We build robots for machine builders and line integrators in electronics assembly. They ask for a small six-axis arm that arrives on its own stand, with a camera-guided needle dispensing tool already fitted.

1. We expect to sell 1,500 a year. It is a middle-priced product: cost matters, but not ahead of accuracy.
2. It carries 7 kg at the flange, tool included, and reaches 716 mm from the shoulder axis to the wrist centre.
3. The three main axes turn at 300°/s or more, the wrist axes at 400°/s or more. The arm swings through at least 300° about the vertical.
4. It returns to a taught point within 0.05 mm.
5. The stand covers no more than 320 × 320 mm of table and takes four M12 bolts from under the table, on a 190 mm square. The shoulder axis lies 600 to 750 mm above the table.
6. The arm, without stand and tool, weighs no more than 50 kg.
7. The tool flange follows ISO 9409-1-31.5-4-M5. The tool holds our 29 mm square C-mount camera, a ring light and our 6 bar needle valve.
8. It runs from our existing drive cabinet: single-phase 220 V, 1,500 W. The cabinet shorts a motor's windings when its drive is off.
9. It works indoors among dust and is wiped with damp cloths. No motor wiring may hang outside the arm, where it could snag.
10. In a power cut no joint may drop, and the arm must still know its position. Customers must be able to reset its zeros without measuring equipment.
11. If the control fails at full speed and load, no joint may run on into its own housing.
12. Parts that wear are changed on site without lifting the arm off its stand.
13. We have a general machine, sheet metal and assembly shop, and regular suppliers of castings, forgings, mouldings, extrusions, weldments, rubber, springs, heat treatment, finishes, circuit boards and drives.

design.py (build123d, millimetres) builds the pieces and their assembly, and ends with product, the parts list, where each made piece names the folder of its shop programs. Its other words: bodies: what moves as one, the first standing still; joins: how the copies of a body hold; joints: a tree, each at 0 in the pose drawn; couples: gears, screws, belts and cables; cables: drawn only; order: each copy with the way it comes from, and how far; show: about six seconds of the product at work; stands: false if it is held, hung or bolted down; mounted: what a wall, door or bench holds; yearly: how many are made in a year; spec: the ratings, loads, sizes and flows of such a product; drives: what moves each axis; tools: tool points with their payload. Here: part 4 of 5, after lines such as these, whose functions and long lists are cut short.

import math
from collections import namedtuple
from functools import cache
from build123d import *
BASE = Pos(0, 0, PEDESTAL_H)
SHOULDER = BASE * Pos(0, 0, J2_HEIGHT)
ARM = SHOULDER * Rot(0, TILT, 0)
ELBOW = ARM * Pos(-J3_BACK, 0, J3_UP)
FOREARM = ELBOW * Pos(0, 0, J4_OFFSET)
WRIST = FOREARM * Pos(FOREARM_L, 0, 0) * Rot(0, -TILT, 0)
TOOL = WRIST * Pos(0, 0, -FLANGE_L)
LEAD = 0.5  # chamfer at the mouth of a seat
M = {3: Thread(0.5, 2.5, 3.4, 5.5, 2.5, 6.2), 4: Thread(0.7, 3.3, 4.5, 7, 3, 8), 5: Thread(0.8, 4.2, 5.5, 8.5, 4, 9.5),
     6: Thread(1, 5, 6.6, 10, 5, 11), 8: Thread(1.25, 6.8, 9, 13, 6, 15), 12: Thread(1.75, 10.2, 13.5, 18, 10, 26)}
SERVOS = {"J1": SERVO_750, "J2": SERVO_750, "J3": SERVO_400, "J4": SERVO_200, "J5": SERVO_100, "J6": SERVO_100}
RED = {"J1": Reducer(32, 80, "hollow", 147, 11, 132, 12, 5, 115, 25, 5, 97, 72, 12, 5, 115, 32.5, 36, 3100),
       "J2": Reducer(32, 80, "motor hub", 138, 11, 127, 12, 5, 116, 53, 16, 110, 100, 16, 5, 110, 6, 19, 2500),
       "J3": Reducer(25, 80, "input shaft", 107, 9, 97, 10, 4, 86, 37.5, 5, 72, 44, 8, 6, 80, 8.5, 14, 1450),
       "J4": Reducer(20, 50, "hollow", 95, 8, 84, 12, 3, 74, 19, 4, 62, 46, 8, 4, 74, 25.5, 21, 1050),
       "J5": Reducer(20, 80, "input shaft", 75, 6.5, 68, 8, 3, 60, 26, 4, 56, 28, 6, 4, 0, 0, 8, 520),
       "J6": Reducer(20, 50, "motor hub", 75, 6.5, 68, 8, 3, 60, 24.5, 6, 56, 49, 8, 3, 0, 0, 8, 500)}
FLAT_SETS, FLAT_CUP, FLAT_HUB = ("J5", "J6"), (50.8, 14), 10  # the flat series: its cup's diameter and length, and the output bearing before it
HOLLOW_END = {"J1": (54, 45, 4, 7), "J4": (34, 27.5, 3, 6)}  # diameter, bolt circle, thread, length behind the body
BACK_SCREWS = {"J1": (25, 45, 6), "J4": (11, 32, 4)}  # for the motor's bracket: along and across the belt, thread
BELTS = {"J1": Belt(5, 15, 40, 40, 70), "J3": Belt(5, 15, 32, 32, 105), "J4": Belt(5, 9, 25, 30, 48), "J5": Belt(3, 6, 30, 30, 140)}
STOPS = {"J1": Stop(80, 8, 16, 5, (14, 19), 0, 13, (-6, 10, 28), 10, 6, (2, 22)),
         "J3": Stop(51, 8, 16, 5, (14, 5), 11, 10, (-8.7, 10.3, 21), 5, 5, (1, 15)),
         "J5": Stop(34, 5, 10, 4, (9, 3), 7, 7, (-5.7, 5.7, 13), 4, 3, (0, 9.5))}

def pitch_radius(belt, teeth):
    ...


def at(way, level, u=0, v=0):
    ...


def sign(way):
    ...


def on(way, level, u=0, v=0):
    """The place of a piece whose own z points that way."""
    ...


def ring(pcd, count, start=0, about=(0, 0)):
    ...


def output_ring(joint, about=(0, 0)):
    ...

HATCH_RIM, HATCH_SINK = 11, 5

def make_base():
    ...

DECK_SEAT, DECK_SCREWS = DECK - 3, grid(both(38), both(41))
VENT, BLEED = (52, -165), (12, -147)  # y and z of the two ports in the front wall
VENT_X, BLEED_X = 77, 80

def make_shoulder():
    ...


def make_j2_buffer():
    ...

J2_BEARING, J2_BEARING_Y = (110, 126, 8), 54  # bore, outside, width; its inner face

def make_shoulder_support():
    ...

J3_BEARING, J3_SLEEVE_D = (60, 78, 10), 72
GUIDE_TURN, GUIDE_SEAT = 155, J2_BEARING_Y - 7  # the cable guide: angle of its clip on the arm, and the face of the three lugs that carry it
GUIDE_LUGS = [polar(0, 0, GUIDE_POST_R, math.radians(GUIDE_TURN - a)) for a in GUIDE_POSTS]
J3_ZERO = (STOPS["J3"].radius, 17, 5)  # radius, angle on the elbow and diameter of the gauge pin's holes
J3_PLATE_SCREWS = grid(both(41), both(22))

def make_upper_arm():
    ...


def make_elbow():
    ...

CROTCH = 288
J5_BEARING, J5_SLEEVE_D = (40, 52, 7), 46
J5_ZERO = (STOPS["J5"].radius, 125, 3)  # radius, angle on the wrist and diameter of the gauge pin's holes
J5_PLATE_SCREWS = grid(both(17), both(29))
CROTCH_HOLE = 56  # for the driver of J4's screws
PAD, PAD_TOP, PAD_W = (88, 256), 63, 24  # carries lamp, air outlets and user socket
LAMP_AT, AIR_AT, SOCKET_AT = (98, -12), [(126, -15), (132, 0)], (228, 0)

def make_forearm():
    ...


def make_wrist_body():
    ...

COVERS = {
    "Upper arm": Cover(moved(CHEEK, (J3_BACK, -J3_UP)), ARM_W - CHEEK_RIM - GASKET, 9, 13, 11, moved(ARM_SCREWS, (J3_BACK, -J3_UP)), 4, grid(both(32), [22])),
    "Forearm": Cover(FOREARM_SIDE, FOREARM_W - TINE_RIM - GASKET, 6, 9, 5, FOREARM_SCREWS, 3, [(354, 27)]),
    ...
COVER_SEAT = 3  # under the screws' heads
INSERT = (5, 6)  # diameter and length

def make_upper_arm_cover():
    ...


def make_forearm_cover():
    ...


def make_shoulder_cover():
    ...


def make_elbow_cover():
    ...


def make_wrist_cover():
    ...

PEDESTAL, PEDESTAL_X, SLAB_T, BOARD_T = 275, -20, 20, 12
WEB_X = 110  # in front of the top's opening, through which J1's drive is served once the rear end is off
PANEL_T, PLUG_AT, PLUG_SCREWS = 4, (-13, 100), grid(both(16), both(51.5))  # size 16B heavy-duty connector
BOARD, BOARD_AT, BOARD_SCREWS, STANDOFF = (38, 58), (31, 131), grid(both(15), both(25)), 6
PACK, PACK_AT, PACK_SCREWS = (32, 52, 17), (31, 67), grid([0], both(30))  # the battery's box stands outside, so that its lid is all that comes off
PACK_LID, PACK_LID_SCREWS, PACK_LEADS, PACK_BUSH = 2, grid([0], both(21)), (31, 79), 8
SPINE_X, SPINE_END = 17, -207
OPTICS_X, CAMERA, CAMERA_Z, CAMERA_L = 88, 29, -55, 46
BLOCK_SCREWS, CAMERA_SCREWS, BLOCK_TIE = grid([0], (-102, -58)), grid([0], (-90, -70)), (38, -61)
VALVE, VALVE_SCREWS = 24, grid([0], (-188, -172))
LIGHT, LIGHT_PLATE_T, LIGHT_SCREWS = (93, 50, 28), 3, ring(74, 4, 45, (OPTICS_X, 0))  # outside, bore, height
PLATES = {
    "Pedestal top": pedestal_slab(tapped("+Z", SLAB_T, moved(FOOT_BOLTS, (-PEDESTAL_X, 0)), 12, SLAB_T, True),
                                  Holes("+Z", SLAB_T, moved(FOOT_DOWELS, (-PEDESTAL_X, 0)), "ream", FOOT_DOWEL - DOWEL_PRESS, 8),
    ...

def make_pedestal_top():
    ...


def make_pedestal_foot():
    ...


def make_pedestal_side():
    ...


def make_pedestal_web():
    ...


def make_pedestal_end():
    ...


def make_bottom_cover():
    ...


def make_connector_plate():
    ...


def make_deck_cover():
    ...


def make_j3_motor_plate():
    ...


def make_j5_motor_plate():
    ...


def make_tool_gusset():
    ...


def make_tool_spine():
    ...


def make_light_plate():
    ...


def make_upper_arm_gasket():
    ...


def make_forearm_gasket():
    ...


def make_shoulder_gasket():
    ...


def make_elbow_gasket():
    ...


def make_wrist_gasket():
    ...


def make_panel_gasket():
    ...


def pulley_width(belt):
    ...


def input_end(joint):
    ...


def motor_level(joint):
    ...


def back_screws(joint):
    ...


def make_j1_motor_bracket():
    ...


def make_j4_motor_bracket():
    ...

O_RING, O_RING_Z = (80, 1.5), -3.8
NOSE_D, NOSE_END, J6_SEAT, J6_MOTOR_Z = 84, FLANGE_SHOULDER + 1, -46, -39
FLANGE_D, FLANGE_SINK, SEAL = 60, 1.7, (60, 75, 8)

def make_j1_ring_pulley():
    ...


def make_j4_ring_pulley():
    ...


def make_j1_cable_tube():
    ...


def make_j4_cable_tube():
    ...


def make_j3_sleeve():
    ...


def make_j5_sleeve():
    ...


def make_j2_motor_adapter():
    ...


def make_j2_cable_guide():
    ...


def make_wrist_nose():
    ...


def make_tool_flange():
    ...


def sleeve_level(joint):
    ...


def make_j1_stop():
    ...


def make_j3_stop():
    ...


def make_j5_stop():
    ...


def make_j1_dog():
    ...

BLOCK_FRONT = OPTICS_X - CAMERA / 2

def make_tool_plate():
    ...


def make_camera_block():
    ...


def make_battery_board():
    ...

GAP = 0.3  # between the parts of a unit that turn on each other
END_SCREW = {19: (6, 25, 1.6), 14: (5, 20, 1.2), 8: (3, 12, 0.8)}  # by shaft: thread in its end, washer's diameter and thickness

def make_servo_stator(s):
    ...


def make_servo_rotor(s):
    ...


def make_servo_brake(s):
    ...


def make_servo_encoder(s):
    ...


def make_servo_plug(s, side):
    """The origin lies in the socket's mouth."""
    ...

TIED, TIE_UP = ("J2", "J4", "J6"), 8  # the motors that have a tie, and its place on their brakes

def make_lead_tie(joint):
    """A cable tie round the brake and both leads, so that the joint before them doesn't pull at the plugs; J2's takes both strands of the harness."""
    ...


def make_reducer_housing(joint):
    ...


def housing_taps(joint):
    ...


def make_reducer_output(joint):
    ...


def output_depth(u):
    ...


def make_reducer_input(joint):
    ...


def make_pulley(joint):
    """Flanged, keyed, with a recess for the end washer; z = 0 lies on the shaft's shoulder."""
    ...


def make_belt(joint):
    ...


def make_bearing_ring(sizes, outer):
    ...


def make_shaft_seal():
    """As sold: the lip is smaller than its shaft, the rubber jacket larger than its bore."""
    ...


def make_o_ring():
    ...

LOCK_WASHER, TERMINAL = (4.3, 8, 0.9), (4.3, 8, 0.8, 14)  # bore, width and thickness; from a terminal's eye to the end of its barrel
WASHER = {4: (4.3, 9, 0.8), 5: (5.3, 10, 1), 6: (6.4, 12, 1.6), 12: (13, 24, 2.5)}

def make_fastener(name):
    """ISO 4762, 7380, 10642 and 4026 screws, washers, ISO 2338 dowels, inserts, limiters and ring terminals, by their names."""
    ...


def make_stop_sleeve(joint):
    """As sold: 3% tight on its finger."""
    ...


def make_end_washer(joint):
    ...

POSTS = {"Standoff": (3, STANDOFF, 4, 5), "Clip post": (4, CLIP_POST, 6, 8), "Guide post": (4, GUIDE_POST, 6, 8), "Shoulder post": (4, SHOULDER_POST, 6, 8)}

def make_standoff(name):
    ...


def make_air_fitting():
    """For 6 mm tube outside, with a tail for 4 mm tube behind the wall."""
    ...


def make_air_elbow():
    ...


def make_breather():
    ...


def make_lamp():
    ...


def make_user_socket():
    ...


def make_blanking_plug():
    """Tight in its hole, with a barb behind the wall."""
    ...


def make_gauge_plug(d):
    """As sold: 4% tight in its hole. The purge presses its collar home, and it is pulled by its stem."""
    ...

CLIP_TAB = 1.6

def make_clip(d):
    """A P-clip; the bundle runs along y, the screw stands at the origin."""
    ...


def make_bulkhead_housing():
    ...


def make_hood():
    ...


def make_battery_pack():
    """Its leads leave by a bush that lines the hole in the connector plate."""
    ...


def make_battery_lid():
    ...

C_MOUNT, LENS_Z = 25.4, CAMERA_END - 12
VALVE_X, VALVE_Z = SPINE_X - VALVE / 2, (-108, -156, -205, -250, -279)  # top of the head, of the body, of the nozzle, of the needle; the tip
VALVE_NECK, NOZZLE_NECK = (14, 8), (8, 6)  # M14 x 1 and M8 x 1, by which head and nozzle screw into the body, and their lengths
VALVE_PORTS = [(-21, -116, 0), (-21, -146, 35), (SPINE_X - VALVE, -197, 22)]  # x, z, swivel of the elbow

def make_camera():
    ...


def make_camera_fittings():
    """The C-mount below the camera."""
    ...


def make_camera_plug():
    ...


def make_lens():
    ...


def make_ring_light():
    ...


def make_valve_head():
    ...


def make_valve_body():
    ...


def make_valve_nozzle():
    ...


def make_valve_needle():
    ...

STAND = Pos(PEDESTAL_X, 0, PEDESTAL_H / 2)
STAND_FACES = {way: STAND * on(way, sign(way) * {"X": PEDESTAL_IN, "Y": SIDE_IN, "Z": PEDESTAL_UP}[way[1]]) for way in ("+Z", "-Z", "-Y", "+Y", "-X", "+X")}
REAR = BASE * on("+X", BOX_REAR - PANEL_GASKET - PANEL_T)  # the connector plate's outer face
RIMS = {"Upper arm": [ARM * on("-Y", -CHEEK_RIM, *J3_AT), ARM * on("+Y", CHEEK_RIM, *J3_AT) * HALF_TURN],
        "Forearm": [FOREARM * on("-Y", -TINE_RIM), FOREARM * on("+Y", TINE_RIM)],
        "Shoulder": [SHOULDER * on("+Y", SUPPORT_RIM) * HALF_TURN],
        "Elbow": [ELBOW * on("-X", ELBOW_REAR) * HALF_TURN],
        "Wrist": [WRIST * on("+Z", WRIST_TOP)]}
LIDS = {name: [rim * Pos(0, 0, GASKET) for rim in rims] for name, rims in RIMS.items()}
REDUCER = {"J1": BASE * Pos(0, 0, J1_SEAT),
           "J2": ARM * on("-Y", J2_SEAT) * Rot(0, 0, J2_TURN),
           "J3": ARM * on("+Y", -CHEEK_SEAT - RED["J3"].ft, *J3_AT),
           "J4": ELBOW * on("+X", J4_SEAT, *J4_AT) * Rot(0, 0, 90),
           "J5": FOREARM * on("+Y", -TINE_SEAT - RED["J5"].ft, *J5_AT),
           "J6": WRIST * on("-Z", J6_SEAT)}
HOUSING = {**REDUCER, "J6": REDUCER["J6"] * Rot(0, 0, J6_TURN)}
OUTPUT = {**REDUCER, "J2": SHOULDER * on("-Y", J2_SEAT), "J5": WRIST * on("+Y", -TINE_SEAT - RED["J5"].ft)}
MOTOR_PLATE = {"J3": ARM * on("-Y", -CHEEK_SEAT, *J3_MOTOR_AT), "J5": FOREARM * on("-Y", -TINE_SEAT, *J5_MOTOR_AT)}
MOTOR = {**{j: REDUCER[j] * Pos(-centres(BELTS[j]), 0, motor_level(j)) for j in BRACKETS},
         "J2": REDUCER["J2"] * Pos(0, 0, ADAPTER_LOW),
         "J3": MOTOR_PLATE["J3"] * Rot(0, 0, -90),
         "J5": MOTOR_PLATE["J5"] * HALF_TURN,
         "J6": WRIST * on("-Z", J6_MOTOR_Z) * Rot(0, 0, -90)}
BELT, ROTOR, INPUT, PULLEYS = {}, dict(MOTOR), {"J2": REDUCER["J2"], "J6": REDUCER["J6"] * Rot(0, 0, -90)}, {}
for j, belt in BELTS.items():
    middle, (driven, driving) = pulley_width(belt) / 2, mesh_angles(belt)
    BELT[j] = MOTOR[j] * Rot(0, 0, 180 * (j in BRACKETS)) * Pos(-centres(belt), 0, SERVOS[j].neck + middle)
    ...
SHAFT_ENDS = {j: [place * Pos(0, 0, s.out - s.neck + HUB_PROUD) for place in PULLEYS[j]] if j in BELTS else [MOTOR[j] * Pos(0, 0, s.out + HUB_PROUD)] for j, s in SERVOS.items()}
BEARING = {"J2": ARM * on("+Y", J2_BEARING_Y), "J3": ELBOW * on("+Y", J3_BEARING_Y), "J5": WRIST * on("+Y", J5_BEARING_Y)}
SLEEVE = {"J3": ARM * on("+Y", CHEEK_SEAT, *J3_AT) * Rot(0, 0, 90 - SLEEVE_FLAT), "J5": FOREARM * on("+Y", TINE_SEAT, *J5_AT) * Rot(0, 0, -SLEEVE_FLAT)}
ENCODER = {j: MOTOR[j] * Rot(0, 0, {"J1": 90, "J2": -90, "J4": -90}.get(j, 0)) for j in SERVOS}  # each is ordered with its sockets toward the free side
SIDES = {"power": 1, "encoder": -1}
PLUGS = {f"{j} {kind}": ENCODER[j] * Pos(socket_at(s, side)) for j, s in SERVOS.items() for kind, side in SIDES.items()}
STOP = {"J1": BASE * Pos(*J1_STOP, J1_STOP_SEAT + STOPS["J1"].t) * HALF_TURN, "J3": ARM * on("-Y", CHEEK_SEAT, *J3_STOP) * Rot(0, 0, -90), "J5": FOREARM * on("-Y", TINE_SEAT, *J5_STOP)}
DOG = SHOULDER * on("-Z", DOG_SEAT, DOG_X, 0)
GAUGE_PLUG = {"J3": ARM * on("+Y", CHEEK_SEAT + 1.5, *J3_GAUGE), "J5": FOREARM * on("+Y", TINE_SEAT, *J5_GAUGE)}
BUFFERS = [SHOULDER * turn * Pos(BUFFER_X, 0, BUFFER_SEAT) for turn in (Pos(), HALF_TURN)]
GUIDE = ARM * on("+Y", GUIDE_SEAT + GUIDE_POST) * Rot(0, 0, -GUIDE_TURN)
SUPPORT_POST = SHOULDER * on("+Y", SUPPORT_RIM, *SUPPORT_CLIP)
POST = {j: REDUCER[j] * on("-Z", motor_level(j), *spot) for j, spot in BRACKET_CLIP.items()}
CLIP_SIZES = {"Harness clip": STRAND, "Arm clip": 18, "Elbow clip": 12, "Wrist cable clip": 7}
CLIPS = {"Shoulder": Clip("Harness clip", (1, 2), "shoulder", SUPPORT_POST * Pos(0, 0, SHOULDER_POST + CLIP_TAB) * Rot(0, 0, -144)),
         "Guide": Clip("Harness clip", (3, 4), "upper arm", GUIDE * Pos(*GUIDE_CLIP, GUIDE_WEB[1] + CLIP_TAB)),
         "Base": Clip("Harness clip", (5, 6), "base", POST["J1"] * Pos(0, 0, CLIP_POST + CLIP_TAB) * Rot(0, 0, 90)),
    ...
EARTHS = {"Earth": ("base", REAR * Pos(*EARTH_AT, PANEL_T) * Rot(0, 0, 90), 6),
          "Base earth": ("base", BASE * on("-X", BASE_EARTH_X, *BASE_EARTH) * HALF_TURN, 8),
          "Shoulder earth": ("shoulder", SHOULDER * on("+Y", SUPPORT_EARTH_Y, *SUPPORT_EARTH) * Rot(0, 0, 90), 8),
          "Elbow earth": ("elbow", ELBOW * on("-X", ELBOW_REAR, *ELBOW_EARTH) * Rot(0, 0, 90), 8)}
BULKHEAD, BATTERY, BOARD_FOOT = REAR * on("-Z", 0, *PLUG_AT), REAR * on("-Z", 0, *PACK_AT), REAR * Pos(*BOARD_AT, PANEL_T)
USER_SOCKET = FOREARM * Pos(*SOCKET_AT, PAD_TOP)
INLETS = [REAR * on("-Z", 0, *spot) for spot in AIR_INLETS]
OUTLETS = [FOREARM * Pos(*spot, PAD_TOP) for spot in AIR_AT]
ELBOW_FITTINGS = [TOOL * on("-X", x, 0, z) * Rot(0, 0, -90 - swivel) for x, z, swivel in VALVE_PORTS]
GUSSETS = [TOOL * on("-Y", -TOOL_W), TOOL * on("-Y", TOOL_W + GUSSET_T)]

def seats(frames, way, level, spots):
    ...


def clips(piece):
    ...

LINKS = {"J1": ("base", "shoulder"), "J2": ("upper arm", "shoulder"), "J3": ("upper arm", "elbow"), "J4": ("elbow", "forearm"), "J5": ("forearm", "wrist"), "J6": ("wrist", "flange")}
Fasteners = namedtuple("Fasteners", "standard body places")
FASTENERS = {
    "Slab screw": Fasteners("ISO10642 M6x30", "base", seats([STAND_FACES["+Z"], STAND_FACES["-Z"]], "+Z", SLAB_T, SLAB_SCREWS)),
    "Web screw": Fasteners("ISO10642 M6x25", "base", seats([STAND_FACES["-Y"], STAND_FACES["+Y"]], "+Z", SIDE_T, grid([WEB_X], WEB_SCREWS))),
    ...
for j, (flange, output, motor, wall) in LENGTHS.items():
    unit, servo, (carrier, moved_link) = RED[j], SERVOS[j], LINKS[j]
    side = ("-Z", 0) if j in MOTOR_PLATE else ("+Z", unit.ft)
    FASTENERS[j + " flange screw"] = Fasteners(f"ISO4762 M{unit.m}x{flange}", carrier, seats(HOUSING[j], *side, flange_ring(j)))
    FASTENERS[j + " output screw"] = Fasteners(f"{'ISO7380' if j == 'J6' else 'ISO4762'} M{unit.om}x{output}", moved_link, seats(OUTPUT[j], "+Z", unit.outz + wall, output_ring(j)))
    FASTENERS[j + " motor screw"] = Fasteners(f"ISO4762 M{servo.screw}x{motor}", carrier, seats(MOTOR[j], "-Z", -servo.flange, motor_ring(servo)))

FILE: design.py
for j, ring_length, length in (("J1", 20, 45), ("J4", 14, 35)):
    (_, pcd, m, _), back = HOLLOW_END[j], BACK_SCREWS[j][2]
    FASTENERS[j + " pulley screw"] = Fasteners(f"ISO4762 M{m}x{ring_length}", j + " input", seats(INPUT[j], "-Z", input_end(j) - BELTS[j].width - 1, ring(pcd, 6)))
    FASTENERS[j + " tension washer"] = Fasteners(f"ISO7089 M{back}", LINKS[j][0], seats(REDUCER[j], "-Z", motor_level(j), back_screws(j)))
    FASTENERS[j + " tension screw"] = Fasteners(f"ISO4762 M{back}x{length}", LINKS[j][0], seats(REDUCER[j], "-Z", motor_level(j) - WASHER[back][2], back_screws(j)))
for j, spots, m, length in (("J3", J3_PLATE_SCREWS, 5, 14), ("J5", J5_PLATE_SCREWS, 4, 14)):
    t = PLATES[j + " motor plate"].t
    FASTENERS[j + " tension washer"] = Fasteners(f"ISO7089 M{m}", LINKS[j][0], seats(MOTOR_PLATE[j], "+Z", t, spots))
    FASTENERS[j + " tension screw"] = Fasteners(f"ISO4762 M{m}x{length}", LINKS[j][0], seats(MOTOR_PLATE[j], "+Z", t + WASHER[m][2], spots))
for j, length in (("J1", 10), ("J2", 10), ("J3", 8), ("J4", 8), ("J5", 5), ("J6", 5)):
    m, _, t = END_SCREW[SERVOS[j].shaft]
    for end, part in zip(SHAFT_ENDS[j], ("rotor", "input")):
        FASTENERS[f"{j} {part} screw"] = Fasteners(f"ISO7380 M{m}x{length}", f"{j} {part}", [end * Pos(0, 0, t)])
for name, length in (("Upper arm", 12), ("Forearm", 8), ("Shoulder", 12), ("Elbow", 12), ("Wrist", 8)):
    FASTENERS[name + " cover screw"] = Fasteners(f"ISO4762 M{COVERS[name].m}x{length}", name.lower(), seats(LIDS[name], "+Z", COVER_SEAT, COVERS[name].screws))
    FASTENERS[name + " limiter"] = Fasteners(f"LIMITER M{COVERS[name].m}", name.lower(), seats(LIDS[name], "-Z", 0, COVERS[name].screws))
    if spots := COVERS[name].inserts:
        FASTENERS[name + " insert"] = Fasteners(f"INSERT M4x{INSERT[1]}", name.lower(), seats(LIDS[name], "+Z", COVERS[name].height, spots))
for name, clip in CLIPS.items():
    FASTENERS[name + " clip screw"] = Fasteners(f"ISO7380 M4x{2 + 4 * len(clip.copies)}", clip.body, [clip.place * Pos(0, 0, CLIP_TAB)])
for name, (body, place, length) in EARTHS.items():
    level = 0
    for part, standard, t in (("lock washer", "DIN6798 M4", LOCK_WASHER[2]), ("terminal", "TERMINAL M4", TERMINAL[2]), ("washer", "ISO7089 M4", WASHER[4][2]), ("screw", f"ISO4762 M4x{length}", 0)):
        FASTENERS[f"{name} {part}"] = Fasteners(standard, body, [place * Pos(0, 0, level)])
        level += t


def fastener(name):
    return make_fastener(FASTENERS[name].standard)


def places(name):
    return FASTENERS[name].places


if __name__ == "__main__":
    assembly = Compound(children=[
        STAND_FACES["-Z"] * make_pedestal_foot(),  # Pedestal foot-1
        STAND_FACES["+Z"] * make_pedestal_top(),  # Pedestal top-1
        *[place * make_pedestal_side() for place in (STAND_FACES["-Y"], STAND_FACES["+Y"])],  # Pedestal side
        *[place * make_pedestal_end() for place in (STAND_FACES["-X"], STAND_FACES["+X"])],  # Pedestal end
        STAND * on("+X", WEB_X - BOARD_T / 2) * make_pedestal_web(),  # Pedestal web-1
        BASE * make_base(),  # Base-1
        BASE * on("-Z", HATCH_SINK) * make_bottom_cover(),  # Bottom cover-1
        REAR * make_connector_plate(),  # Connector plate-1
        REAR * Pos(0, 0, PANEL_T) * make_panel_gasket(),  # Panel gasket-1
        BULKHEAD * make_bulkhead_housing(),  # Connector housing-1
        BULKHEAD * make_hood(),  # Connector hood-1
        BATTERY * make_battery_pack(),  # Battery pack-1
        BATTERY * Pos(0, 0, PACK[2]) * make_battery_lid(),  # Battery lid-1
        *[place * make_standoff("Clip post") for place in POST.values()],  # Clip post
        *[place * make_standoff("Guide post") for place in seats(ARM, "+Y", GUIDE_SEAT, GUIDE_LUGS)],  # Guide post
        SUPPORT_POST * make_standoff("Shoulder post"),  # Shoulder post-1
        *[place * make_standoff("Standoff") for place in seats(BOARD_FOOT, "+Z", 0, BOARD_SCREWS)],  # Standoff
        BOARD_FOOT * Pos(0, 0, STANDOFF) * make_battery_board(),  # Battery board-1
        *[place * make_air_fitting() for place in INLETS + OUTLETS],  # Air fitting
        SHOULDER * make_shoulder(),  # Shoulder-1
        SHOULDER * make_shoulder_support(),  # Shoulder support-1
        SHOULDER * Pos(0, 0, DECK_SEAT) * make_deck_cover(),  # Deck cover-1
        SHOULDER * on("+X", VENT_X, *VENT) * make_breather(),  # Breather-1
        ARM * make_upper_arm(),  # Upper arm-1
        *[place * make_j2_buffer() for place in BUFFERS],  # J2 buffer
        GUIDE * make_j2_cable_guide(),  # J2 cable guide-1
        ELBOW * make_elbow(),  # Elbow-1
        FOREARM * make_forearm(),  # Forearm-1
        FOREARM * on("+X", CROTCH) * make_blanking_plug(),  # Blanking plug-1
        FOREARM * Pos(*LAMP_AT, PAD_TOP) * make_lamp(),  # Power lamp-1
        USER_SOCKET * make_user_socket(),  # User socket-1
        WRIST * make_wrist_body(),  # Wrist body-1
        WRIST * make_wrist_nose(),  # Wrist nose-1
        WRIST * Pos(0, 0, NOSE_END) * make_shaft_seal(),  # Shaft seal-1
        WRIST * make_tool_flange(),  # Tool flange-1
        *[place * make_upper_arm_gasket() for place in RIMS["Upper arm"]],  # Upper arm gasket
        *[place * make_upper_arm_cover() for place in LIDS["Upper arm"]],  # Upper arm cover
        *[place * make_forearm_gasket() for place in RIMS["Forearm"]],  # Forearm gasket
        *[place * make_forearm_cover() for place in LIDS["Forearm"]],  # Forearm cover
        *[place * make_shoulder_gasket() for place in RIMS["Shoulder"]],  # Shoulder gasket
        *[place * make_shoulder_cover() for place in LIDS["Shoulder"]],  # Shoulder cover
        *[place * make_elbow_gasket() for place in RIMS["Elbow"]],  # Elbow gasket
        *[place * make_elbow_cover() for place in LIDS["Elbow"]],  # Elbow cover
        *[place * make_wrist_gasket() for place in RIMS["Wrist"]],  # Wrist gasket
        *[place * make_wrist_cover() for place in LIDS["Wrist"]],  # Wrist cover
        *[place * make_clip(CLIP_SIZES["Harness clip"]) for place in clips("Harness clip")],  # Harness clip
        *[place * make_clip(CLIP_SIZES["Arm clip"]) for place in clips("Arm clip")],  # Arm clip
        *[place * make_clip(CLIP_SIZES["Elbow clip"]) for place in clips("Elbow clip")],  # Elbow clip
        *[place * make_clip(CLIP_SIZES["Wrist cable clip"]) for place in clips("Wrist cable clip")],  # Wrist cable clip
        STOP["J1"] * make_j1_stop(),  # J1 stop-1
        STOP["J1"] * Pos(0, 0, sleeve_level("J1")) * make_stop_sleeve("J1"),  # J1 stop sleeve-1
        DOG * make_j1_dog(),  # J1 dog-1
        GAUGE_PLUG["J3"] * make_gauge_plug(J3_ZERO[2]),  # J3 gauge plug-1
        GAUGE_PLUG["J5"] * make_gauge_plug(J5_ZERO[2]),  # J5 gauge plug-1
        STOP["J3"] * make_j3_stop(),  # J3 stop-1
        STOP["J3"] * Pos(0, 0, sleeve_level("J3")) * make_stop_sleeve("J3"),  # J3 stop sleeve-1
        STOP["J5"] * make_j5_stop(),  # J5 stop-1
        STOP["J5"] * Pos(0, 0, sleeve_level("J5")) * make_stop_sleeve("J5"),  # J5 stop sleeve-1
        MOTOR["J1"] * make_servo_stator(SERVOS["J1"]),  # J1 stator-1
        MOTOR["J1"] * make_servo_brake(SERVOS["J1"]),  # J1 brake-1
        ENCODER["J1"] * make_servo_encoder(SERVOS["J1"]),  # J1 encoder-1
        PLUGS["J1 power"] * make_servo_plug(SERVOS["J1"], SIDES["power"]),  # J1 power plug-1
        PLUGS["J1 encoder"] * make_servo_plug(SERVOS["J1"], SIDES["encoder"]),  # J1 encoder plug-1
        ROTOR["J1"] * make_servo_rotor(SERVOS["J1"]),  # J1 rotor-1
        HOUSING["J1"] * make_reducer_housing("J1"),  # J1 circular spline-1
        OUTPUT["J1"] * make_reducer_output("J1"),  # J1 flexspline-1
        INPUT["J1"] * make_reducer_input("J1"),  # J1 wave generator-1
        BELT["J1"] * make_belt("J1"),  # J1 belt-1
        *[place * make_pulley("J1") for place in PULLEYS["J1"]],  # J1 pulley
        *[place * make_end_washer("J1") for place in SHAFT_ENDS["J1"]],  # J1 end washer
        INPUT["J1"] * make_j1_ring_pulley(),  # J1 ring pulley-1
        REDUCER["J1"] * make_j1_motor_bracket(),  # J1 motor bracket-1
        REDUCER["J1"] * make_j1_cable_tube(),  # J1 cable tube-1
        MOTOR["J2"] * make_servo_stator(SERVOS["J2"]),  # J2 stator-1
        MOTOR["J2"] * make_servo_brake(SERVOS["J2"]),  # J2 brake-1
        ENCODER["J2"] * make_servo_encoder(SERVOS["J2"]),  # J2 encoder-1
        PLUGS["J2 power"] * make_servo_plug(SERVOS["J2"], SIDES["power"]),  # J2 power plug-1
        PLUGS["J2 encoder"] * make_servo_plug(SERVOS["J2"], SIDES["encoder"]),  # J2 encoder plug-1
        ENCODER["J2"] * make_lead_tie("J2"),  # J2 lead tie-1
        ROTOR["J2"] * make_servo_rotor(SERVOS["J2"]),  # J2 rotor-1
        HOUSING["J2"] * make_reducer_housing("J2"),  # J2 circular spline-1
        OUTPUT["J2"] * make_reducer_output("J2"),  # J2 flexspline-1
        INPUT["J2"] * make_reducer_input("J2"),  # J2 wave generator-1
        *[place * make_end_washer("J2") for place in SHAFT_ENDS["J2"]],  # J2 end washer
        REDUCER["J2"] * make_j2_motor_adapter(),  # J2 motor adapter-1
        REDUCER["J2"] * Pos(0, 0, O_RING_Z) * make_o_ring(),  # O-ring-1
        BEARING["J2"] * make_bearing_ring(J2_BEARING, outer=True),  # J2 bearing outer ring-1
        BEARING["J2"] * make_bearing_ring(J2_BEARING, outer=False),  # J2 bearing inner ring-1
        MOTOR["J3"] * make_servo_stator(SERVOS["J3"]),  # J3 stator-1
        MOTOR["J3"] * make_servo_brake(SERVOS["J3"]),  # J3 brake-1
        ENCODER["J3"] * make_servo_encoder(SERVOS["J3"]),  # J3 encoder-1
        PLUGS["J3 power"] * make_servo_plug(SERVOS["J3"], SIDES["power"]),  # J3 power plug-1
        PLUGS["J3 encoder"] * make_servo_plug(SERVOS["J3"], SIDES["encoder"]),  # J3 encoder plug-1
        ROTOR["J3"] * make_servo_rotor(SERVOS["J3"]),  # J3 rotor-1
        HOUSING["J3"] * make_reducer_housing("J3"),  # J3 circular spline-1
        OUTPUT["J3"] * make_reducer_output("J3"),  # J3 flexspline-1
        INPUT["J3"] * make_reducer_input("J3"),  # J3 wave generator-1
        BELT["J3"] * make_belt("J3"),  # J3 belt-1
        *[place * make_pulley("J3") for place in PULLEYS["J3"]],  # J3 pulley
        *[place * make_end_washer("J3") for place in SHAFT_ENDS["J3"]],  # J3 end washer
        MOTOR_PLATE["J3"] * make_j3_motor_plate(),  # J3 motor plate-1
        SLEEVE["J3"] * make_j3_sleeve(),  # J3 sleeve-1
        BEARING["J3"] * make_bearing_ring(J3_BEARING, outer=True),  # J3 bearing outer ring-1
        BEARING["J3"] * make_bearing_ring(J3_BEARING, outer=False),  # J3 bearing inner ring-1
        MOTOR["J4"] * make_servo_stator(SERVOS["J4"]),  # J4 stator-1
        MOTOR["J4"] * make_servo_brake(SERVOS["J4"]),  # J4 brake-1
        ENCODER["J4"] * make_servo_encoder(SERVOS["J4"]),  # J4 encoder-1
        PLUGS["J4 power"] * make_servo_plug(SERVOS["J4"], SIDES["power"]),  # J4 power plug-1
        PLUGS["J4 encoder"] * make_servo_plug(SERVOS["J4"], SIDES["encoder"]),  # J4 encoder plug-1
        ENCODER["J4"] * make_lead_tie("J4"),  # J4 lead tie-1
        ROTOR["J4"] * make_servo_rotor(SERVOS["J4"]),  # J4 rotor-1
        HOUSING["J4"] * make_reducer_housing("J4"),  # J4 circular spline-1
        OUTPUT["J4"] * make_reducer_output("J4"),  # J4 flexspline-1
        INPUT["J4"] * make_reducer_input("J4"),  # J4 wave generator-1
        BELT["J4"] * make_belt("J4"),  # J4 belt-1
        *[place * make_pulley("J4") for place in PULLEYS["J4"]],  # J4 pulley
        *[place * make_end_washer("J4") for place in SHAFT_ENDS["J4"]],  # J4 end washer
        INPUT["J4"] * make_j4_ring_pulley(),  # J4 ring pulley-1
        REDUCER["J4"] * make_j4_motor_bracket(),  # J4 motor bracket-1
        REDUCER["J4"] * make_j4_cable_tube(),  # J4 cable tube-1
        MOTOR["J5"] * make_servo_stator(SERVOS["J5"]),  # J5 stator-1
        MOTOR["J5"] * make_servo_brake(SERVOS["J5"]),  # J5 brake-1
        ENCODER["J5"] * make_servo_encoder(SERVOS["J5"]),  # J5 encoder-1
        PLUGS["J5 power"] * make_servo_plug(SERVOS["J5"], SIDES["power"]),  # J5 power plug-1
        PLUGS["J5 encoder"] * make_servo_plug(SERVOS["J5"], SIDES["encoder"]),  # J5 encoder plug-1
        ROTOR["J5"] * make_servo_rotor(SERVOS["J5"]),  # J5 rotor-1
        HOUSING["J5"] * make_reducer_housing("J5"),  # J5 circular spline-1
        OUTPUT["J5"] * make_reducer_output("J5"),  # J5 flexspline-1
        INPUT["J5"] * make_reducer_input("J5"),  # J5 wave generator-1
        BELT["J5"] * make_belt("J5"),  # J5 belt-1
        *[place * make_pulley("J5") for place in PULLEYS["J5"]],  # J5 pulley
        *[place * make_end_washer("J5") for place in SHAFT_ENDS["J5"]],  # J5 end washer
        MOTOR_PLATE["J5"] * make_j5_motor_plate(),  # J5 motor plate-1
        SLEEVE["J5"] * make_j5_sleeve(),  # J5 sleeve-1
        BEARING["J5"] * make_bearing_ring(J5_BEARING, outer=True),  # J5 bearing outer ring-1
        BEARING["J5"] * make_bearing_ring(J5_BEARING, outer=False),  # J5 bearing inner ring-1
        MOTOR["J6"] * make_servo_stator(SERVOS["J6"]),  # J6 stator-1
        MOTOR["J6"] * make_servo_brake(SERVOS["J6"]),  # J6 brake-1
        ENCODER["J6"] * make_servo_encoder(SERVOS["J6"]),  # J6 encoder-1
        PLUGS["J6 power"] * make_servo_plug(SERVOS["J6"], SIDES["power"]),  # J6 power plug-1
        PLUGS["J6 encoder"] * make_servo_plug(SERVOS["J6"], SIDES["encoder"]),  # J6 encoder plug-1
        ENCODER["J6"] * make_lead_tie("J6"),  # J6 lead tie-1
        ROTOR["J6"] * make_servo_rotor(SERVOS["J6"]),  # J6 rotor-1
        HOUSING["J6"] * make_reducer_housing("J6"),  # J6 circular spline-1
        OUTPUT["J6"] * make_reducer_output("J6"),  # J6 flexspline-1
        INPUT["J6"] * make_reducer_input("J6"),  # J6 wave generator-1
        *[place * make_end_washer("J6") for place in SHAFT_ENDS["J6"]],  # J6 end washer
        TOOL * make_tool_plate(),  # Tool plate-1
        TOOL * on("+X", SPINE_X) * make_tool_spine(),  # Tool spine-1
        *[place * make_tool_gusset() for place in GUSSETS],  # Tool gusset
        TOOL * make_camera_block(),  # Camera block-1
        TOOL * make_camera(),  # Camera-1
        TOOL * make_camera_fittings(),  # Camera mount-1
        TOOL * make_camera_plug(),  # Camera plug-1
        TOOL * make_ring_light(),  # Ring light-1
        TOOL * make_valve_head(),  # Valve head-1
        TOOL * make_valve_body(),  # Valve body-1
        TOOL * Pos(OPTICS_X, 0, 0) * make_lens(),  # Lens-1
        TOOL * Pos(0, 0, SPINE_END - LIGHT_PLATE_T) * make_light_plate(),  # Light plate-1
        TOOL * Pos(VALVE_X, 0, 0) * make_valve_nozzle(),  # Valve nozzle-1
        TOOL * Pos(VALVE_X, 0, 0) * make_valve_needle(),  # Valve needle-1
        *[place * make_air_elbow() for place in ELBOW_FITTINGS],  # Air elbow
        *[place * fastener("Slab screw") for place in places("Slab screw")],  # Slab screw
        *[place * fastener("Web screw") for place in places("Web screw")],  # Web screw
        *[place * fastener("End screw") for place in places("End screw")],  # End screw
        *[place * fastener("Foot dowel") for place in places("Foot dowel")],  # Foot dowel
        *[place * fastener("Foot washer") for place in places("Foot washer")],  # Foot washer
        *[place * fastener("Foot bolt") for place in places("Foot bolt")],  # Foot bolt
        *[place * fastener("Bottom screw") for place in places("Bottom screw")],  # Bottom screw
        *[place * fastener("Panel screw") for place in places("Panel screw")],  # Panel screw
        *[place * fastener("Connector screw") for place in places("Connector screw")],  # Connector screw
        *[place * fastener("Board screw") for place in places("Board screw")],  # Board screw
        *[place * fastener("Battery screw") for place in places("Battery screw")],  # Battery screw
        *[place * fastener("Battery lid screw") for place in places("Battery lid screw")],  # Battery lid screw
        *[place * fastener("J1 stop screw") for place in places("J1 stop screw")],  # J1 stop screw
        *[place * fastener("Dog screw") for place in places("Dog screw")],  # Dog screw
        *[place * fastener("Guide screw") for place in places("Guide screw")],  # Guide screw
        *[place * fastener("Buffer limiter") for place in places("Buffer limiter")],  # Buffer limiter
        *[place * fastener("Buffer screw") for place in places("Buffer screw")],  # Buffer screw
        *[place * fastener("Deck screw") for place in places("Deck screw")],  # Deck screw
        *[place * fastener("Support screw") for place in places("Support screw")],  # Support screw
        *[place * fastener("Jacking plug") for place in places("Jacking plug")],  # Jacking plug
        *[place * fastener("Bleed plug") for place in places("Bleed plug")],  # Bleed plug
        *[place * fastener("J2 adapter screw") for place in places("J2 adapter screw")],  # J2 adapter screw
        *[place * fastener("J3 stop screw") for place in places("J3 stop screw")],  # J3 stop screw
        *[place * fastener("J3 sleeve screw") for place in places("J3 sleeve screw")],  # J3 sleeve screw
        *[place * fastener("J5 sleeve screw") for place in places("J5 sleeve screw")],  # J5 sleeve screw
        *[place * fastener("J5 stop screw") for place in places("J5 stop screw")],  # J5 stop screw
        *[place * fastener("Socket screw") for place in places("Socket screw")],  # Socket screw
        *[place * fastener("Nose plug") for place in places("Nose plug")],  # Nose plug
        *[place * fastener("Tool dowel") for place in places("Tool dowel")],  # Tool dowel
        *[place * fastener("Tool screw") for place in places("Tool screw")],  # Tool screw
        *[place * fastener("Spine screw") for place in places("Spine screw")],  # Spine screw
        *[place * fastener("Gusset screw") for place in places("Gusset screw")],  # Gusset screw
        *[place * fastener("Camera screw") for place in places("Camera screw")],  # Camera screw
        *[place * fastener("Block screw") for place in places("Block screw")],  # Block screw
        *[place * fastener("Tie screw") for place in places("Tie screw")],  # Tie screw
        *[place * fastener("Valve screw") for place in places("Valve screw")],  # Valve screw
        *[place * fastener("Light screw") for place in places("Light screw")],  # Light screw
        *[place * fastener("Light plate screw") for place in places("Light plate screw")],  # Light plate screw
        *[place * fastener("J1 flange screw") for place in places("J1 flange screw")],  # J1 flange screw
        *[place * fastener("J1 output screw") for place in places("J1 output screw")],  # J1 output screw
        *[place * fastener("J1 motor screw") for place in places("J1 motor screw")],  # J1 motor screw
        *[place * fastener("J2 flange screw") for place in places("J2 flange screw")],  # J2 flange screw
        *[place * fastener("J2 output screw") for place in places("J2 output screw")],  # J2 output screw
        *[place * fastener("J2 motor screw") for place in places("J2 motor screw")],  # J2 motor screw
        *[place * fastener("J3 flange screw") for place in places("J3 flange screw")],  # J3 flange screw

        *[place * fastener("J3 output screw") for place in places("J3 output screw")],  # J3 output screw
        *[place * fastener("J3 motor screw") for place in places("J3 motor screw")],  # J3 motor screw
        *[place * fastener("J4 flange screw") for place in places("J4 flange screw")],  # J4 flange screw
        *[place * fastener("J4 output screw") for place in places("J4 output screw")],  # J4 output screw
        *[place * fastener("J4 motor screw") for place in places("J4 motor screw")],  # J4 motor screw
        *[place * fastener("J5 flange screw") for place in places("J5 flange screw")],  # J5 flange screw
        *[place * fastener("J5 output screw") for place in places("J5 output screw")],  # J5 output screw
        *[place * fastener("J5 motor screw") for place in places("J5 motor screw")],  # J5 motor screw
        *[place * fastener("J6 flange screw") for place in places("J6 flange screw")],  # J6 flange screw
        *[place * fastener("J6 output screw") for place in places("J6 output screw")],  # J6 output screw
        *[place * fastener("J6 motor screw") for place in places("J6 motor screw")],  # J6 motor screw
        *[place * fastener("J1 pulley screw") for place in places("J1 pulley screw")],  # J1 pulley screw
        *[place * fastener("J1 tension washer") for place in places("J1 tension washer")],  # J1 tension washer
        *[place * fastener("J1 tension screw") for place in places("J1 tension screw")],  # J1 tension screw
        *[place * fastener("J4 pulley screw") for place in places("J4 pulley screw")],  # J4 pulley screw
        *[place * fastener("J4 tension washer") for place in places("J4 tension washer")],  # J4 tension washer
        *[place * fastener("J4 tension screw") for place in places("J4 tension screw")],  # J4 tension screw
        *[place * fastener("J3 tension washer") for place in places("J3 tension washer")],  # J3 tension washer
        *[place * fastener("J3 tension screw") for place in places("J3 tension screw")],  # J3 tension screw
        *[place * fastener("J5 tension washer") for place in places("J5 tension washer")],  # J5 tension washer
        *[place * fastener("J5 tension screw") for place in places("J5 tension screw")],  # J5 tension screw
        *[place * fastener("J1 rotor screw") for place in places("J1 rotor screw")],  # J1 rotor screw
        *[place * fastener("J2 rotor screw") for place in places("J2 rotor screw")],  # J2 rotor screw
        *[place * fastener("J3 rotor screw") for place in places("J3 rotor screw")],  # J3 rotor screw
        *[place * fastener("J3 input screw") for place in places("J3 input screw")],  # J3 input screw
        *[place * fastener("J4 rotor screw") for place in places("J4 rotor screw")],  # J4 rotor screw
        *[place * fastener("J5 rotor screw") for place in places("J5 rotor screw")],  # J5 rotor screw
        *[place * fastener("J5 input screw") for place in places("J5 input screw")],  # J5 input screw
        *[place * fastener("J6 rotor screw") for place in places("J6 rotor screw")],  # J6 rotor screw
        *[place * fastener("Upper arm cover screw") for place in places("Upper arm cover screw")],  # Upper arm cover screw
        *[place * fastener("Forearm cover screw") for place in places("Forearm cover screw")],  # Forearm cover screw
        *[place * fastener("Shoulder cover screw") for place in places("Shoulder cover screw")],  # Shoulder cover screw
        *[place * fastener("Elbow cover screw") for place in places("Elbow cover screw")],  # Elbow cover screw
        *[place * fastener("Wrist cover screw") for place in places("Wrist cover screw")],  # Wrist cover screw
        *[place * fastener("Upper arm limiter") for place in places("Upper arm limiter")],  # Upper arm limiter
        *[place * fastener("Forearm limiter") for place in places("Forearm limiter")],  # Forearm limiter
        *[place * fastener("Shoulder limiter") for place in places("Shoulder limiter")],  # Shoulder limiter
        *[place * fastener("Elbow limiter") for place in places("Elbow limiter")],  # Elbow limiter
        *[place * fastener("Wrist limiter") for place in places("Wrist limiter")],  # Wrist limiter
        *[place * fastener("Upper arm insert") for place in places("Upper arm insert")],  # Upper arm insert
        *[place * fastener("Forearm insert") for place in places("Forearm insert")],  # Forearm insert
        *[place * fastener("Shoulder clip screw") for place in places("Shoulder clip screw")],  # Shoulder clip screw
        *[place * fastener("Guide clip screw") for place in places("Guide clip screw")],  # Guide clip screw
        *[place * fastener("Base clip screw") for place in places("Base clip screw")],  # Base clip screw
        *[place * fastener("Upper arm clip screw") for place in places("Upper arm clip screw")],  # Upper arm clip screw
        *[place * fastener("Outer clip screw") for place in places("Outer clip screw")],  # Outer clip screw
        *[place * fastener("Elbow clip screw") for place in places("Elbow clip screw")],  # Elbow clip screw
        *[place * fastener("Forearm clip screw") for place in places("Forearm clip screw")],  # Forearm clip screw
        *[place * fastener("Tray clip screw") for place in places("Tray clip screw")],  # Tray clip screw
        *[place * fastener("Earth lock washer") for place in places("Earth lock washer")],  # Earth lock washer
        *[place * fastener("Earth terminal") for place in places("Earth terminal")],  # Earth terminal
        *[place * fastener("Earth washer") for place in places("Earth washer")],  # Earth washer
        *[place * fastener("Earth screw") for place in places("Earth screw")],  # Earth screw
        *[place * fastener("Base earth lock washer") for place in places("Base earth lock washer")],  # Base earth lock washer
        *[place * fastener("Base earth terminal") for place in places("Base earth terminal")],  # Base earth terminal
        *[place * fastener("Base earth washer") for place in places("Base earth washer")],  # Base earth washer
        *[place * fastener("Base earth screw") for place in places("Base earth screw")],  # Base earth screw
        *[place * fastener("Shoulder earth lock washer") for place in places("Shoulder earth lock washer")],  # Shoulder earth lock washer
        *[place * fastener("Shoulder earth terminal") for place in places("Shoulder earth terminal")],  # Shoulder earth terminal
        *[place * fastener("Shoulder earth washer") for place in places("Shoulder earth washer")],  # Shoulder earth washer
        *[place * fastener("Shoulder earth screw") for place in places("Shoulder earth screw")],  # Shoulder earth screw
        *[place * fastener("Elbow earth lock washer") for place in places("Elbow earth lock washer")],  # Elbow earth lock washer
        *[place * fastener("Elbow earth terminal") for place in places("Elbow earth terminal")],  # Elbow earth terminal
        *[place * fastener("Elbow earth washer") for place in places("Elbow earth washer")],  # Elbow earth washer
        *[place * fastener("Elbow earth screw") for place in places("Elbow earth screw")],  # Elbow earth screw
    ])

# ---------------------------------------------------------------- pieces
WHITE, ALUMINIUM = "#e4e4de", "aluminium 6061-T6"
GEAR_RATED = {"J1": 118, "J2": 153, "J3": 63, "J4": 25, "J5": 24, "J6": 17}  # N m


def made(names, material, finish):
    return {name: {"folder": name.lower().replace(" ", "_"), "material": material, "finish": finish} for name in names}


def bought(name, finish, material, grams, threads=()):
    return {"bought": name, "finish": finish, "material": material, "grams": round(grams, 1), **({"threads": list(threads)} if threads else {})}


def thread(m, way, start, end, spot=(0, 0), male=False, pitch=None):
    return {"male": male, "d": m, "pitch": pitch or M[m].pitch, "from": list(at(way, start, *spot)), "to": list(at(way, end, *spot))}


def standoff(name, grams):
    m, length, male, female = POSTS[name]
    return bought(f"hexagon standoff M{m} x {length}, male-female", "brass", "brass C360", grams, [thread(m, "Z", 0, -male, male=True), thread(m, "Z", length, length - female)])


def drive_pieces(j):
    s, u, (m, washer, t) = SERVOS[j], RED[j], END_SCREW[SERVOS[j].shaft]
    motor = f"AC servo motor 220 V {s.watts} W, frame {s.frame}, short keyed shaft with seal, 24 V brake and 23-bit absolute encoder"
    series = ", high-torque series" if j == "J2" else ", flat series" * (j in FLAT_SETS)
    reducer = f"strain wave reducer size {u.size}, {u.ratio}:1, {GEAR_RATED[j]} N m{series}, {u.kind}, with crossed roller bearing, seals and clocking pins"
    end, shares = -u.depth - 1 - s.out + s.neck, (0.64, 0.2, 0.16) if u.kind == "hollow" else (0.54, 0.34, 0.12)
    input_taps = [thread(HOLLOW_END[j][2], "Z", input_end(j), -u.depth - GAP, spot) for spot in ring(HOLLOW_END[j][1], 6)] if u.kind == "hollow" else []
    input_taps += [thread(m, "Z", end, end + 2 * m)] if u.kind == "input shaft" else []
    pieces = {f"{j} stator": bought(motor, "black paint", "electrical steel M270-35A", 0.54 * s.grams),
              f"{j} rotor": bought(motor, "steel", "steel C45", 0.22 * s.grams, [thread(m, "Z", s.out, s.out - 2 * m)]),
              f"{j} brake": bought(motor, "blackened steel", "steel C45", 0.2 * s.grams),
              f"{j} encoder": bought(motor, "black plastic", "PBT-GF30", 0.04 * s.grams),
              f"{j} power plug": bought(f"angled servo plug, keyed and latching, 6 poles 250 V {15 if s.frame > 60 else 9} A", "black plastic", "PBT-GF30", s.frame / 16),
              f"{j} encoder plug": bought("angled encoder plug, keyed and latching, 7 poles 30 V 1 A", "black plastic", "PBT-GF30", s.frame / 16),
              f"{j} circular spline": bought(reducer, "steel", "ductile iron", shares[0] * u.grams, [thread(d, "Z", -u.depth, 2 * d - u.depth, spot) for spot, d in housing_taps(j)]),
              f"{j} flexspline": bought(reducer, "steel", "alloy steel 42CrMo4", shares[1] * u.grams, [thread(u.om, "Z", u.outz, u.outz - output_depth(u), spot) for spot in output_ring(j)]),
              f"{j} wave generator": bought(reducer, "steel", "bearing steel 100Cr6", shares[2] * u.grams, input_taps),
              f"{j} end washer": bought(f"shaft end washer M{m} x {washer}", "zinc steel", "mild steel S235", washer**2 * t / 170)}
    if belt := BELTS.get(j):
        pieces[f"{j} belt"] = bought(f"timing belt HTD {belt.pitch}M, {belt.width} wide, {belt.teeth * belt.pitch} long", "black rubber", "rubber CR", belt.teeth * belt.pitch**2 * belt.width / 1300)
        pieces[f"{j} pulley"] = bought(f"timing pulley HTD {belt.pitch}M, {belt.motor} teeth, bore {s.shaft} with keyway", "aluminium", ALUMINIUM, pitch_radius(belt, belt.motor) ** 2 * pulley_width(belt) / 150)
    return pieces


CAMERA_UNIT, VALVE_UNIT = "industrial camera 29 x 29, C-mount, GigE with power over Ethernet 48 V 3 W", "pneumatic needle dispensing valve, 6 bar"
HEAD_THREAD, NOZZLE_THREAD = (VALVE_NECK[0], "Z", VALVE_Z[1], VALVE_Z[1] - VALVE_NECK[1]), (NOZZLE_NECK[0], "Z", VALVE_Z[2], VALVE_Z[2] + NOZZLE_NECK[1])
CONNECTOR = "heavy-duty connector size 16B, 20 poles 16 A 500 V, 50 poles 4 A 50 V and earth, bulkhead housing and hood"
BATTERY_BOX = "encoder battery pack, lithium 3.6 V 5.2 Ah, with PTC fuse, in a sealed box with lid"
SMALL_PARTS = {"DIN6798 M4": ("serrated lock washer DIN 6798 A 4.3", "zinc steel", "spring steel", 0.2),
               "TERMINAL M4": ("bare ring terminal 1.5 mm2, M4", "tin", "copper", 0.8),
               **{f"LIMITER M{m}": (f"flanged compression limiter for M{m}", "brass", "brass C360", grams) for m, grams in ((3, 0.3), (4, 0.5))}}
PIECES = {
    **made(["Base", "Shoulder", "Shoulder support", "Upper arm", "Elbow", "Forearm", "Wrist body"], "aluminium A356", WHITE + " paint"),  # sent out for T6 before milling
    **made([name + " cover" for name in COVERS], "ABS", WHITE + " plastic"),
    **made([name + " gasket" for name in COVERS], "foam", "dark grey rubber"),  # closed-cell EPDM
    **made(["Panel gasket", "J2 buffer"], "rubber NBR", "dark grey rubber"),
    **made([name for name in PLATES if name.startswith("Pedestal")], ALUMINIUM, "aluminium"),
    **made(["Tool plate", "Tool spine", "Tool gusset", "Light plate", "J1 motor bracket", "J4 motor bracket", "J1 ring pulley", "J4 ring pulley",
            "J2 motor adapter", "J2 cable guide", "J3 sleeve", "J5 sleeve"], ALUMINIUM, "aluminium"),
    **made(["Wrist nose", "Camera block"], ALUMINIUM, "#1b1c20 paint"),
    **made(["Bottom cover", "J3 motor plate", "J5 motor plate", "Connector plate"], "mild steel S235", "zinc steel"),
    **made(["Deck cover"], "mild steel S235", "black paint"),
    **made(["J1 cable tube"], "acetal (POM)", "white plastic"),
    **made(["J4 cable tube"], "stainless steel 303", "stainless steel"),
    **made(["J1 stop"], "structural steel S355", "blackened steel"),
    **made(["J1 dog", "J3 stop", "J5 stop"], "alloy steel 42CrMo4", "blackened steel"),
    **made(["Tool flange"], "steel C45", "blackened steel"),
    **made(["Battery board"], "FR4", "green"),
    **{name: piece for j in RED for name, piece in drive_pieces(j).items()},
    **{f"{j} bearing {side} ring": bought("thin section bearing {} x {} x {}, sealed, C3".format(*sizes), "steel", "bearing steel 100Cr6", grams / 2)
       for j, sizes, grams in (("J2", J2_BEARING, 130), ("J3", J3_BEARING, 100), ("J5", J5_BEARING, 32)) for side in ("outer", "inner")},
    **{name: {"bought": kit.standard} for name, kit in FASTENERS.items()},
    **{name: {"bought": FASTENERS[name].standard, "finish": "blackened steel"} for name in ("J2 output screw", "Upper arm cover screw", "Forearm cover screw", "Spine screw", "Gusset screw")},
    "Foot bolt": {"bought": FASTENERS["Foot bolt"].standard, "finish": "zinc steel"},
    **{name: bought(*SMALL_PARTS[kit.standard]) for name, kit in FASTENERS.items() if kit.standard in SMALL_PARTS},
    **{j + " stop sleeve": bought(f"polyurethane buffer sleeve {s.finger} x {s.sleeve} x {s.length - LEAD:g}, 92 Shore A", "#c8782a rubber", "TPU", (s.sleeve**2 - s.finger**2) * s.length / 1100)
       for j, s in STOPS.items()},
    **{j + " lead tie": bought("cable tie 3.6 x 300, heat-stabilised nylon", "black plastic", "PA6", 1) for j in TIED},
    **{j + " gauge plug": bought(f"pull plug for a hole of {zero[2]}", "red rubber", "rubber NBR", 0.05 * zero[2]) for j, zero in (("J3", J3_ZERO), ("J5", J5_ZERO))},
    "O-ring": {"bought": "ORING {}x{}".format(*O_RING)},
    "Shaft seal": bought("radial shaft seal {} x {} x {}".format(*SEAL), "black rubber", "rubber NBR", 18),
    "Blanking plug": bought(f"blind grommet {CROTCH_HOLE}", "light grey rubber", "rubber EPDM", 12),
    **{name: bought(f"cushioned P-clip {d}", "zinc steel", "steel DC01", 2 + d / 2) for name, d in CLIP_SIZES.items()},
    "Connector housing": bought(CONNECTOR, "grey paint", "aluminium A380", 230),
    "Connector hood": bought(CONNECTOR, "dark grey paint", "aluminium A380", 260),
    "Battery pack": bought(BATTERY_BOX, "black plastic", "ABS", 48, [thread(3, "Z", PACK[2], PACK[2] - 8, spot) for spot in PACK_LID_SCREWS]),
    "Battery lid": bought(BATTERY_BOX, "black plastic", "ABS", 4),
    "Standoff": standoff("Standoff", 1.3),
    **{name: {**standoff(name, grams), "finish": "zinc steel", "material": "free-cutting steel 11SMnPb30"} for name, grams in (("Clip post", 14), ("Guide post", 12.5), ("Shoulder post", 3.8))},
    "Air fitting": bought("push-in bulkhead fitting M5, tube 6 to 4", "nickel", "brass C360", 7, [thread(5, "Z", 0, -4, male=True)]),
    "Air elbow": bought("push-in elbow M5, tube 6", "#ddd8c8 plastic", "PBT-GF30", 5, [thread(5, "Z", 0, -4, male=True)]),
    "Breather": bought("breather valve M5, brass", "#cfe3df paint", "brass C360", 28, [thread(5, "Z", 0, -6, male=True)]),
    "Power lamp": bought("LED indicator M8, 24 V 20 mA", "#e8a888 plastic", "PC", 6, [thread(8, "Z", 0, -12, male=True)]),
    "User socket": bought("flanged circular socket, 12 poles 30 V 1.5 A, with angled plug", "#a9b4c4 plastic", "PA6-GF30", 25),
    "Camera": bought(CAMERA_UNIT, "#4a72c8 paint", "aluminium A380", 60, [thread(3, "X", BLOCK_FRONT, BLOCK_FRONT + 5, spot) for spot in CAMERA_SCREWS]),
    "Camera mount": bought(CAMERA_UNIT, "black paint", "aluminium A380", 14, [thread(C_MOUNT, "Z", LENS_Z, LENS_Z + 5, (OPTICS_X, 0), pitch=0.794)]),
    "Camera plug": bought(CAMERA_UNIT, "black plastic", "PVC", 12),
    "Lens": bought("C-mount lens 16 mm", "black paint", ALUMINIUM, 95, [thread(C_MOUNT, "Z", LENS_Z, LENS_Z + 4, male=True, pitch=0.794)]),
    "Ring light": bought("LED ring light 24 V 6 W, with cord grip", "black paint", ALUMINIUM, 170, [thread(3, "Z", SPINE_END - LIGHT_PLATE_T, SPINE_END - LIGHT_PLATE_T - 6, spot) for spot in LIGHT_SCREWS]),
    "Valve head": bought(VALVE_UNIT, "brass", "brass C360", 150,
                         [thread(*HEAD_THREAD, (VALVE_X, 0), male=True, pitch=1), *(thread(5, "X", x, x + 6, (0, z)) for x, z, _ in VALVE_PORTS[:2])]),
    "Valve body": bought(VALVE_UNIT, "stainless steel", "stainless steel 303", 130,
                         [*(thread(*neck, (VALVE_X, 0), pitch=1) for neck in (HEAD_THREAD, NOZZLE_THREAD)), *(thread(5, "X", x, x + 6, (0, z)) for x, z, _ in VALVE_PORTS[2:]),
                          *(thread(4, "X", SPINE_X, SPINE_X - 8, spot) for spot in VALVE_SCREWS)]),
    "Valve nozzle": bought(VALVE_UNIT, "black plastic", "PP", 4, [thread(*NOZZLE_THREAD, male=True, pitch=1)]),
    "Valve needle": bought("dispensing needle 13 G", "stainless steel", "stainless steel 304", 1),
}


# ---------------------------------------------------------------- bodies and joints
def copies(*names):
    """A name without a number stands for all copies of a fastener, or for the only copy of another piece."""
    return [copy for name in names for copy in ([name] if name[-1].isdigit() else [f"{name}-{k + 1}" for k in range(len(places(name)) if name in FASTENERS else 1)])]


def numbered(name, first, last):
    return [f"{name}-{k}" for k in range(first, last + 1)]


def point(frame, *local):
    return [round(c, 3) for c in (frame * Pos(*local)).position] if local else point(frame, 0, 0, 0)


def heading(frame, way="+Z"):
    return [round(c, 6) + 0 for c in (frame * Pos(at(way, sign(way)))).position - frame.position]


BODIES = {
    "base": [],
    "shoulder": copies("Shoulder", "Shoulder support", "Deck cover", "Breather", "Shoulder gasket", "Shoulder cover", *numbered("J2 buffer", 1, 2), "J1 cable tube", "J2 bearing inner ring",
                       "J1 dog", "Shoulder post"),
    "upper arm": copies("Upper arm", *numbered("Upper arm gasket", 1, 2), *numbered("Upper arm cover", 1, 2), "J2 motor adapter", "O-ring", "J2 bearing outer ring", "J2 cable guide",
                        "J3 stop", "J3 stop sleeve", "J3 motor plate", "J3 sleeve", "J3 bearing inner ring", "J3 gauge plug", "J2 lead tie", *numbered("Guide post", 1, 3)),
    "elbow": copies("Elbow", "Elbow gasket", "Elbow cover", "J3 bearing outer ring", "J4 motor bracket", "Clip post-2", "J4 lead tie"),
    "forearm": copies("Forearm", *numbered("Forearm gasket", 1, 2), *numbered("Forearm cover", 1, 2), "J5 stop", "J5 stop sleeve", "Blanking plug", "Power lamp", "User socket",
                      *numbered("Air fitting", 4, 5), "J4 cable tube", "J5 motor plate", "J5 sleeve", "J5 bearing inner ring", "J5 gauge plug"),
    "wrist": copies("Wrist body", "Wrist nose", "Wrist gasket", "Wrist cover", "Shaft seal", "J5 bearing outer ring", "J6 lead tie"),
    "flange": copies("Tool flange", "Tool plate", "Tool spine", *numbered("Tool gusset", 1, 2), "Camera block", "Camera", "Camera mount", "Camera plug", "Lens", "Light plate", "Ring light",
                     "Valve head", "Valve body", "Valve nozzle", "Valve needle", *numbered("Air elbow", 1, 3)),
}
AXES = {"J1": ("base", "shoulder", BASE, "+Z"), "J2": ("shoulder", "upper arm", SHOULDER, "-Y"), "J3": ("upper arm", "elbow", ELBOW, "-Y"),
        "J4": ("elbow", "forearm", FOREARM, "+X"), "J5": ("forearm", "wrist", WRIST, "-Y"), "J6": ("wrist", "flange", WRIST, "-Z")}
SERVO_RPM, EFFICIENCY = 3000, 0.75
# Peak N m, to which the servo drives limit the current so that the reducers bear it, and degrees a second
LIMITS = {"J1": (304, 355), "J2": (304, 355), "J3": (137, 355), "J4": (56, 480), "J5": (43, 450), "J6": (34, 705)}


def rated(j):
    """N m at the joint: what the motor gives through belt and reducer, or what the reducer bears if that is less."""
    ratio = RED[j].ratio * (BELTS[j].reducer / BELTS[j].motor if j in BELTS else 1)
    return min(math.floor(SERVOS[j].watts * 60 / (math.tau * SERVO_RPM) * ratio * EFFICIENCY), GEAR_RATED[j])


JOINTS, COUPLES = [], []
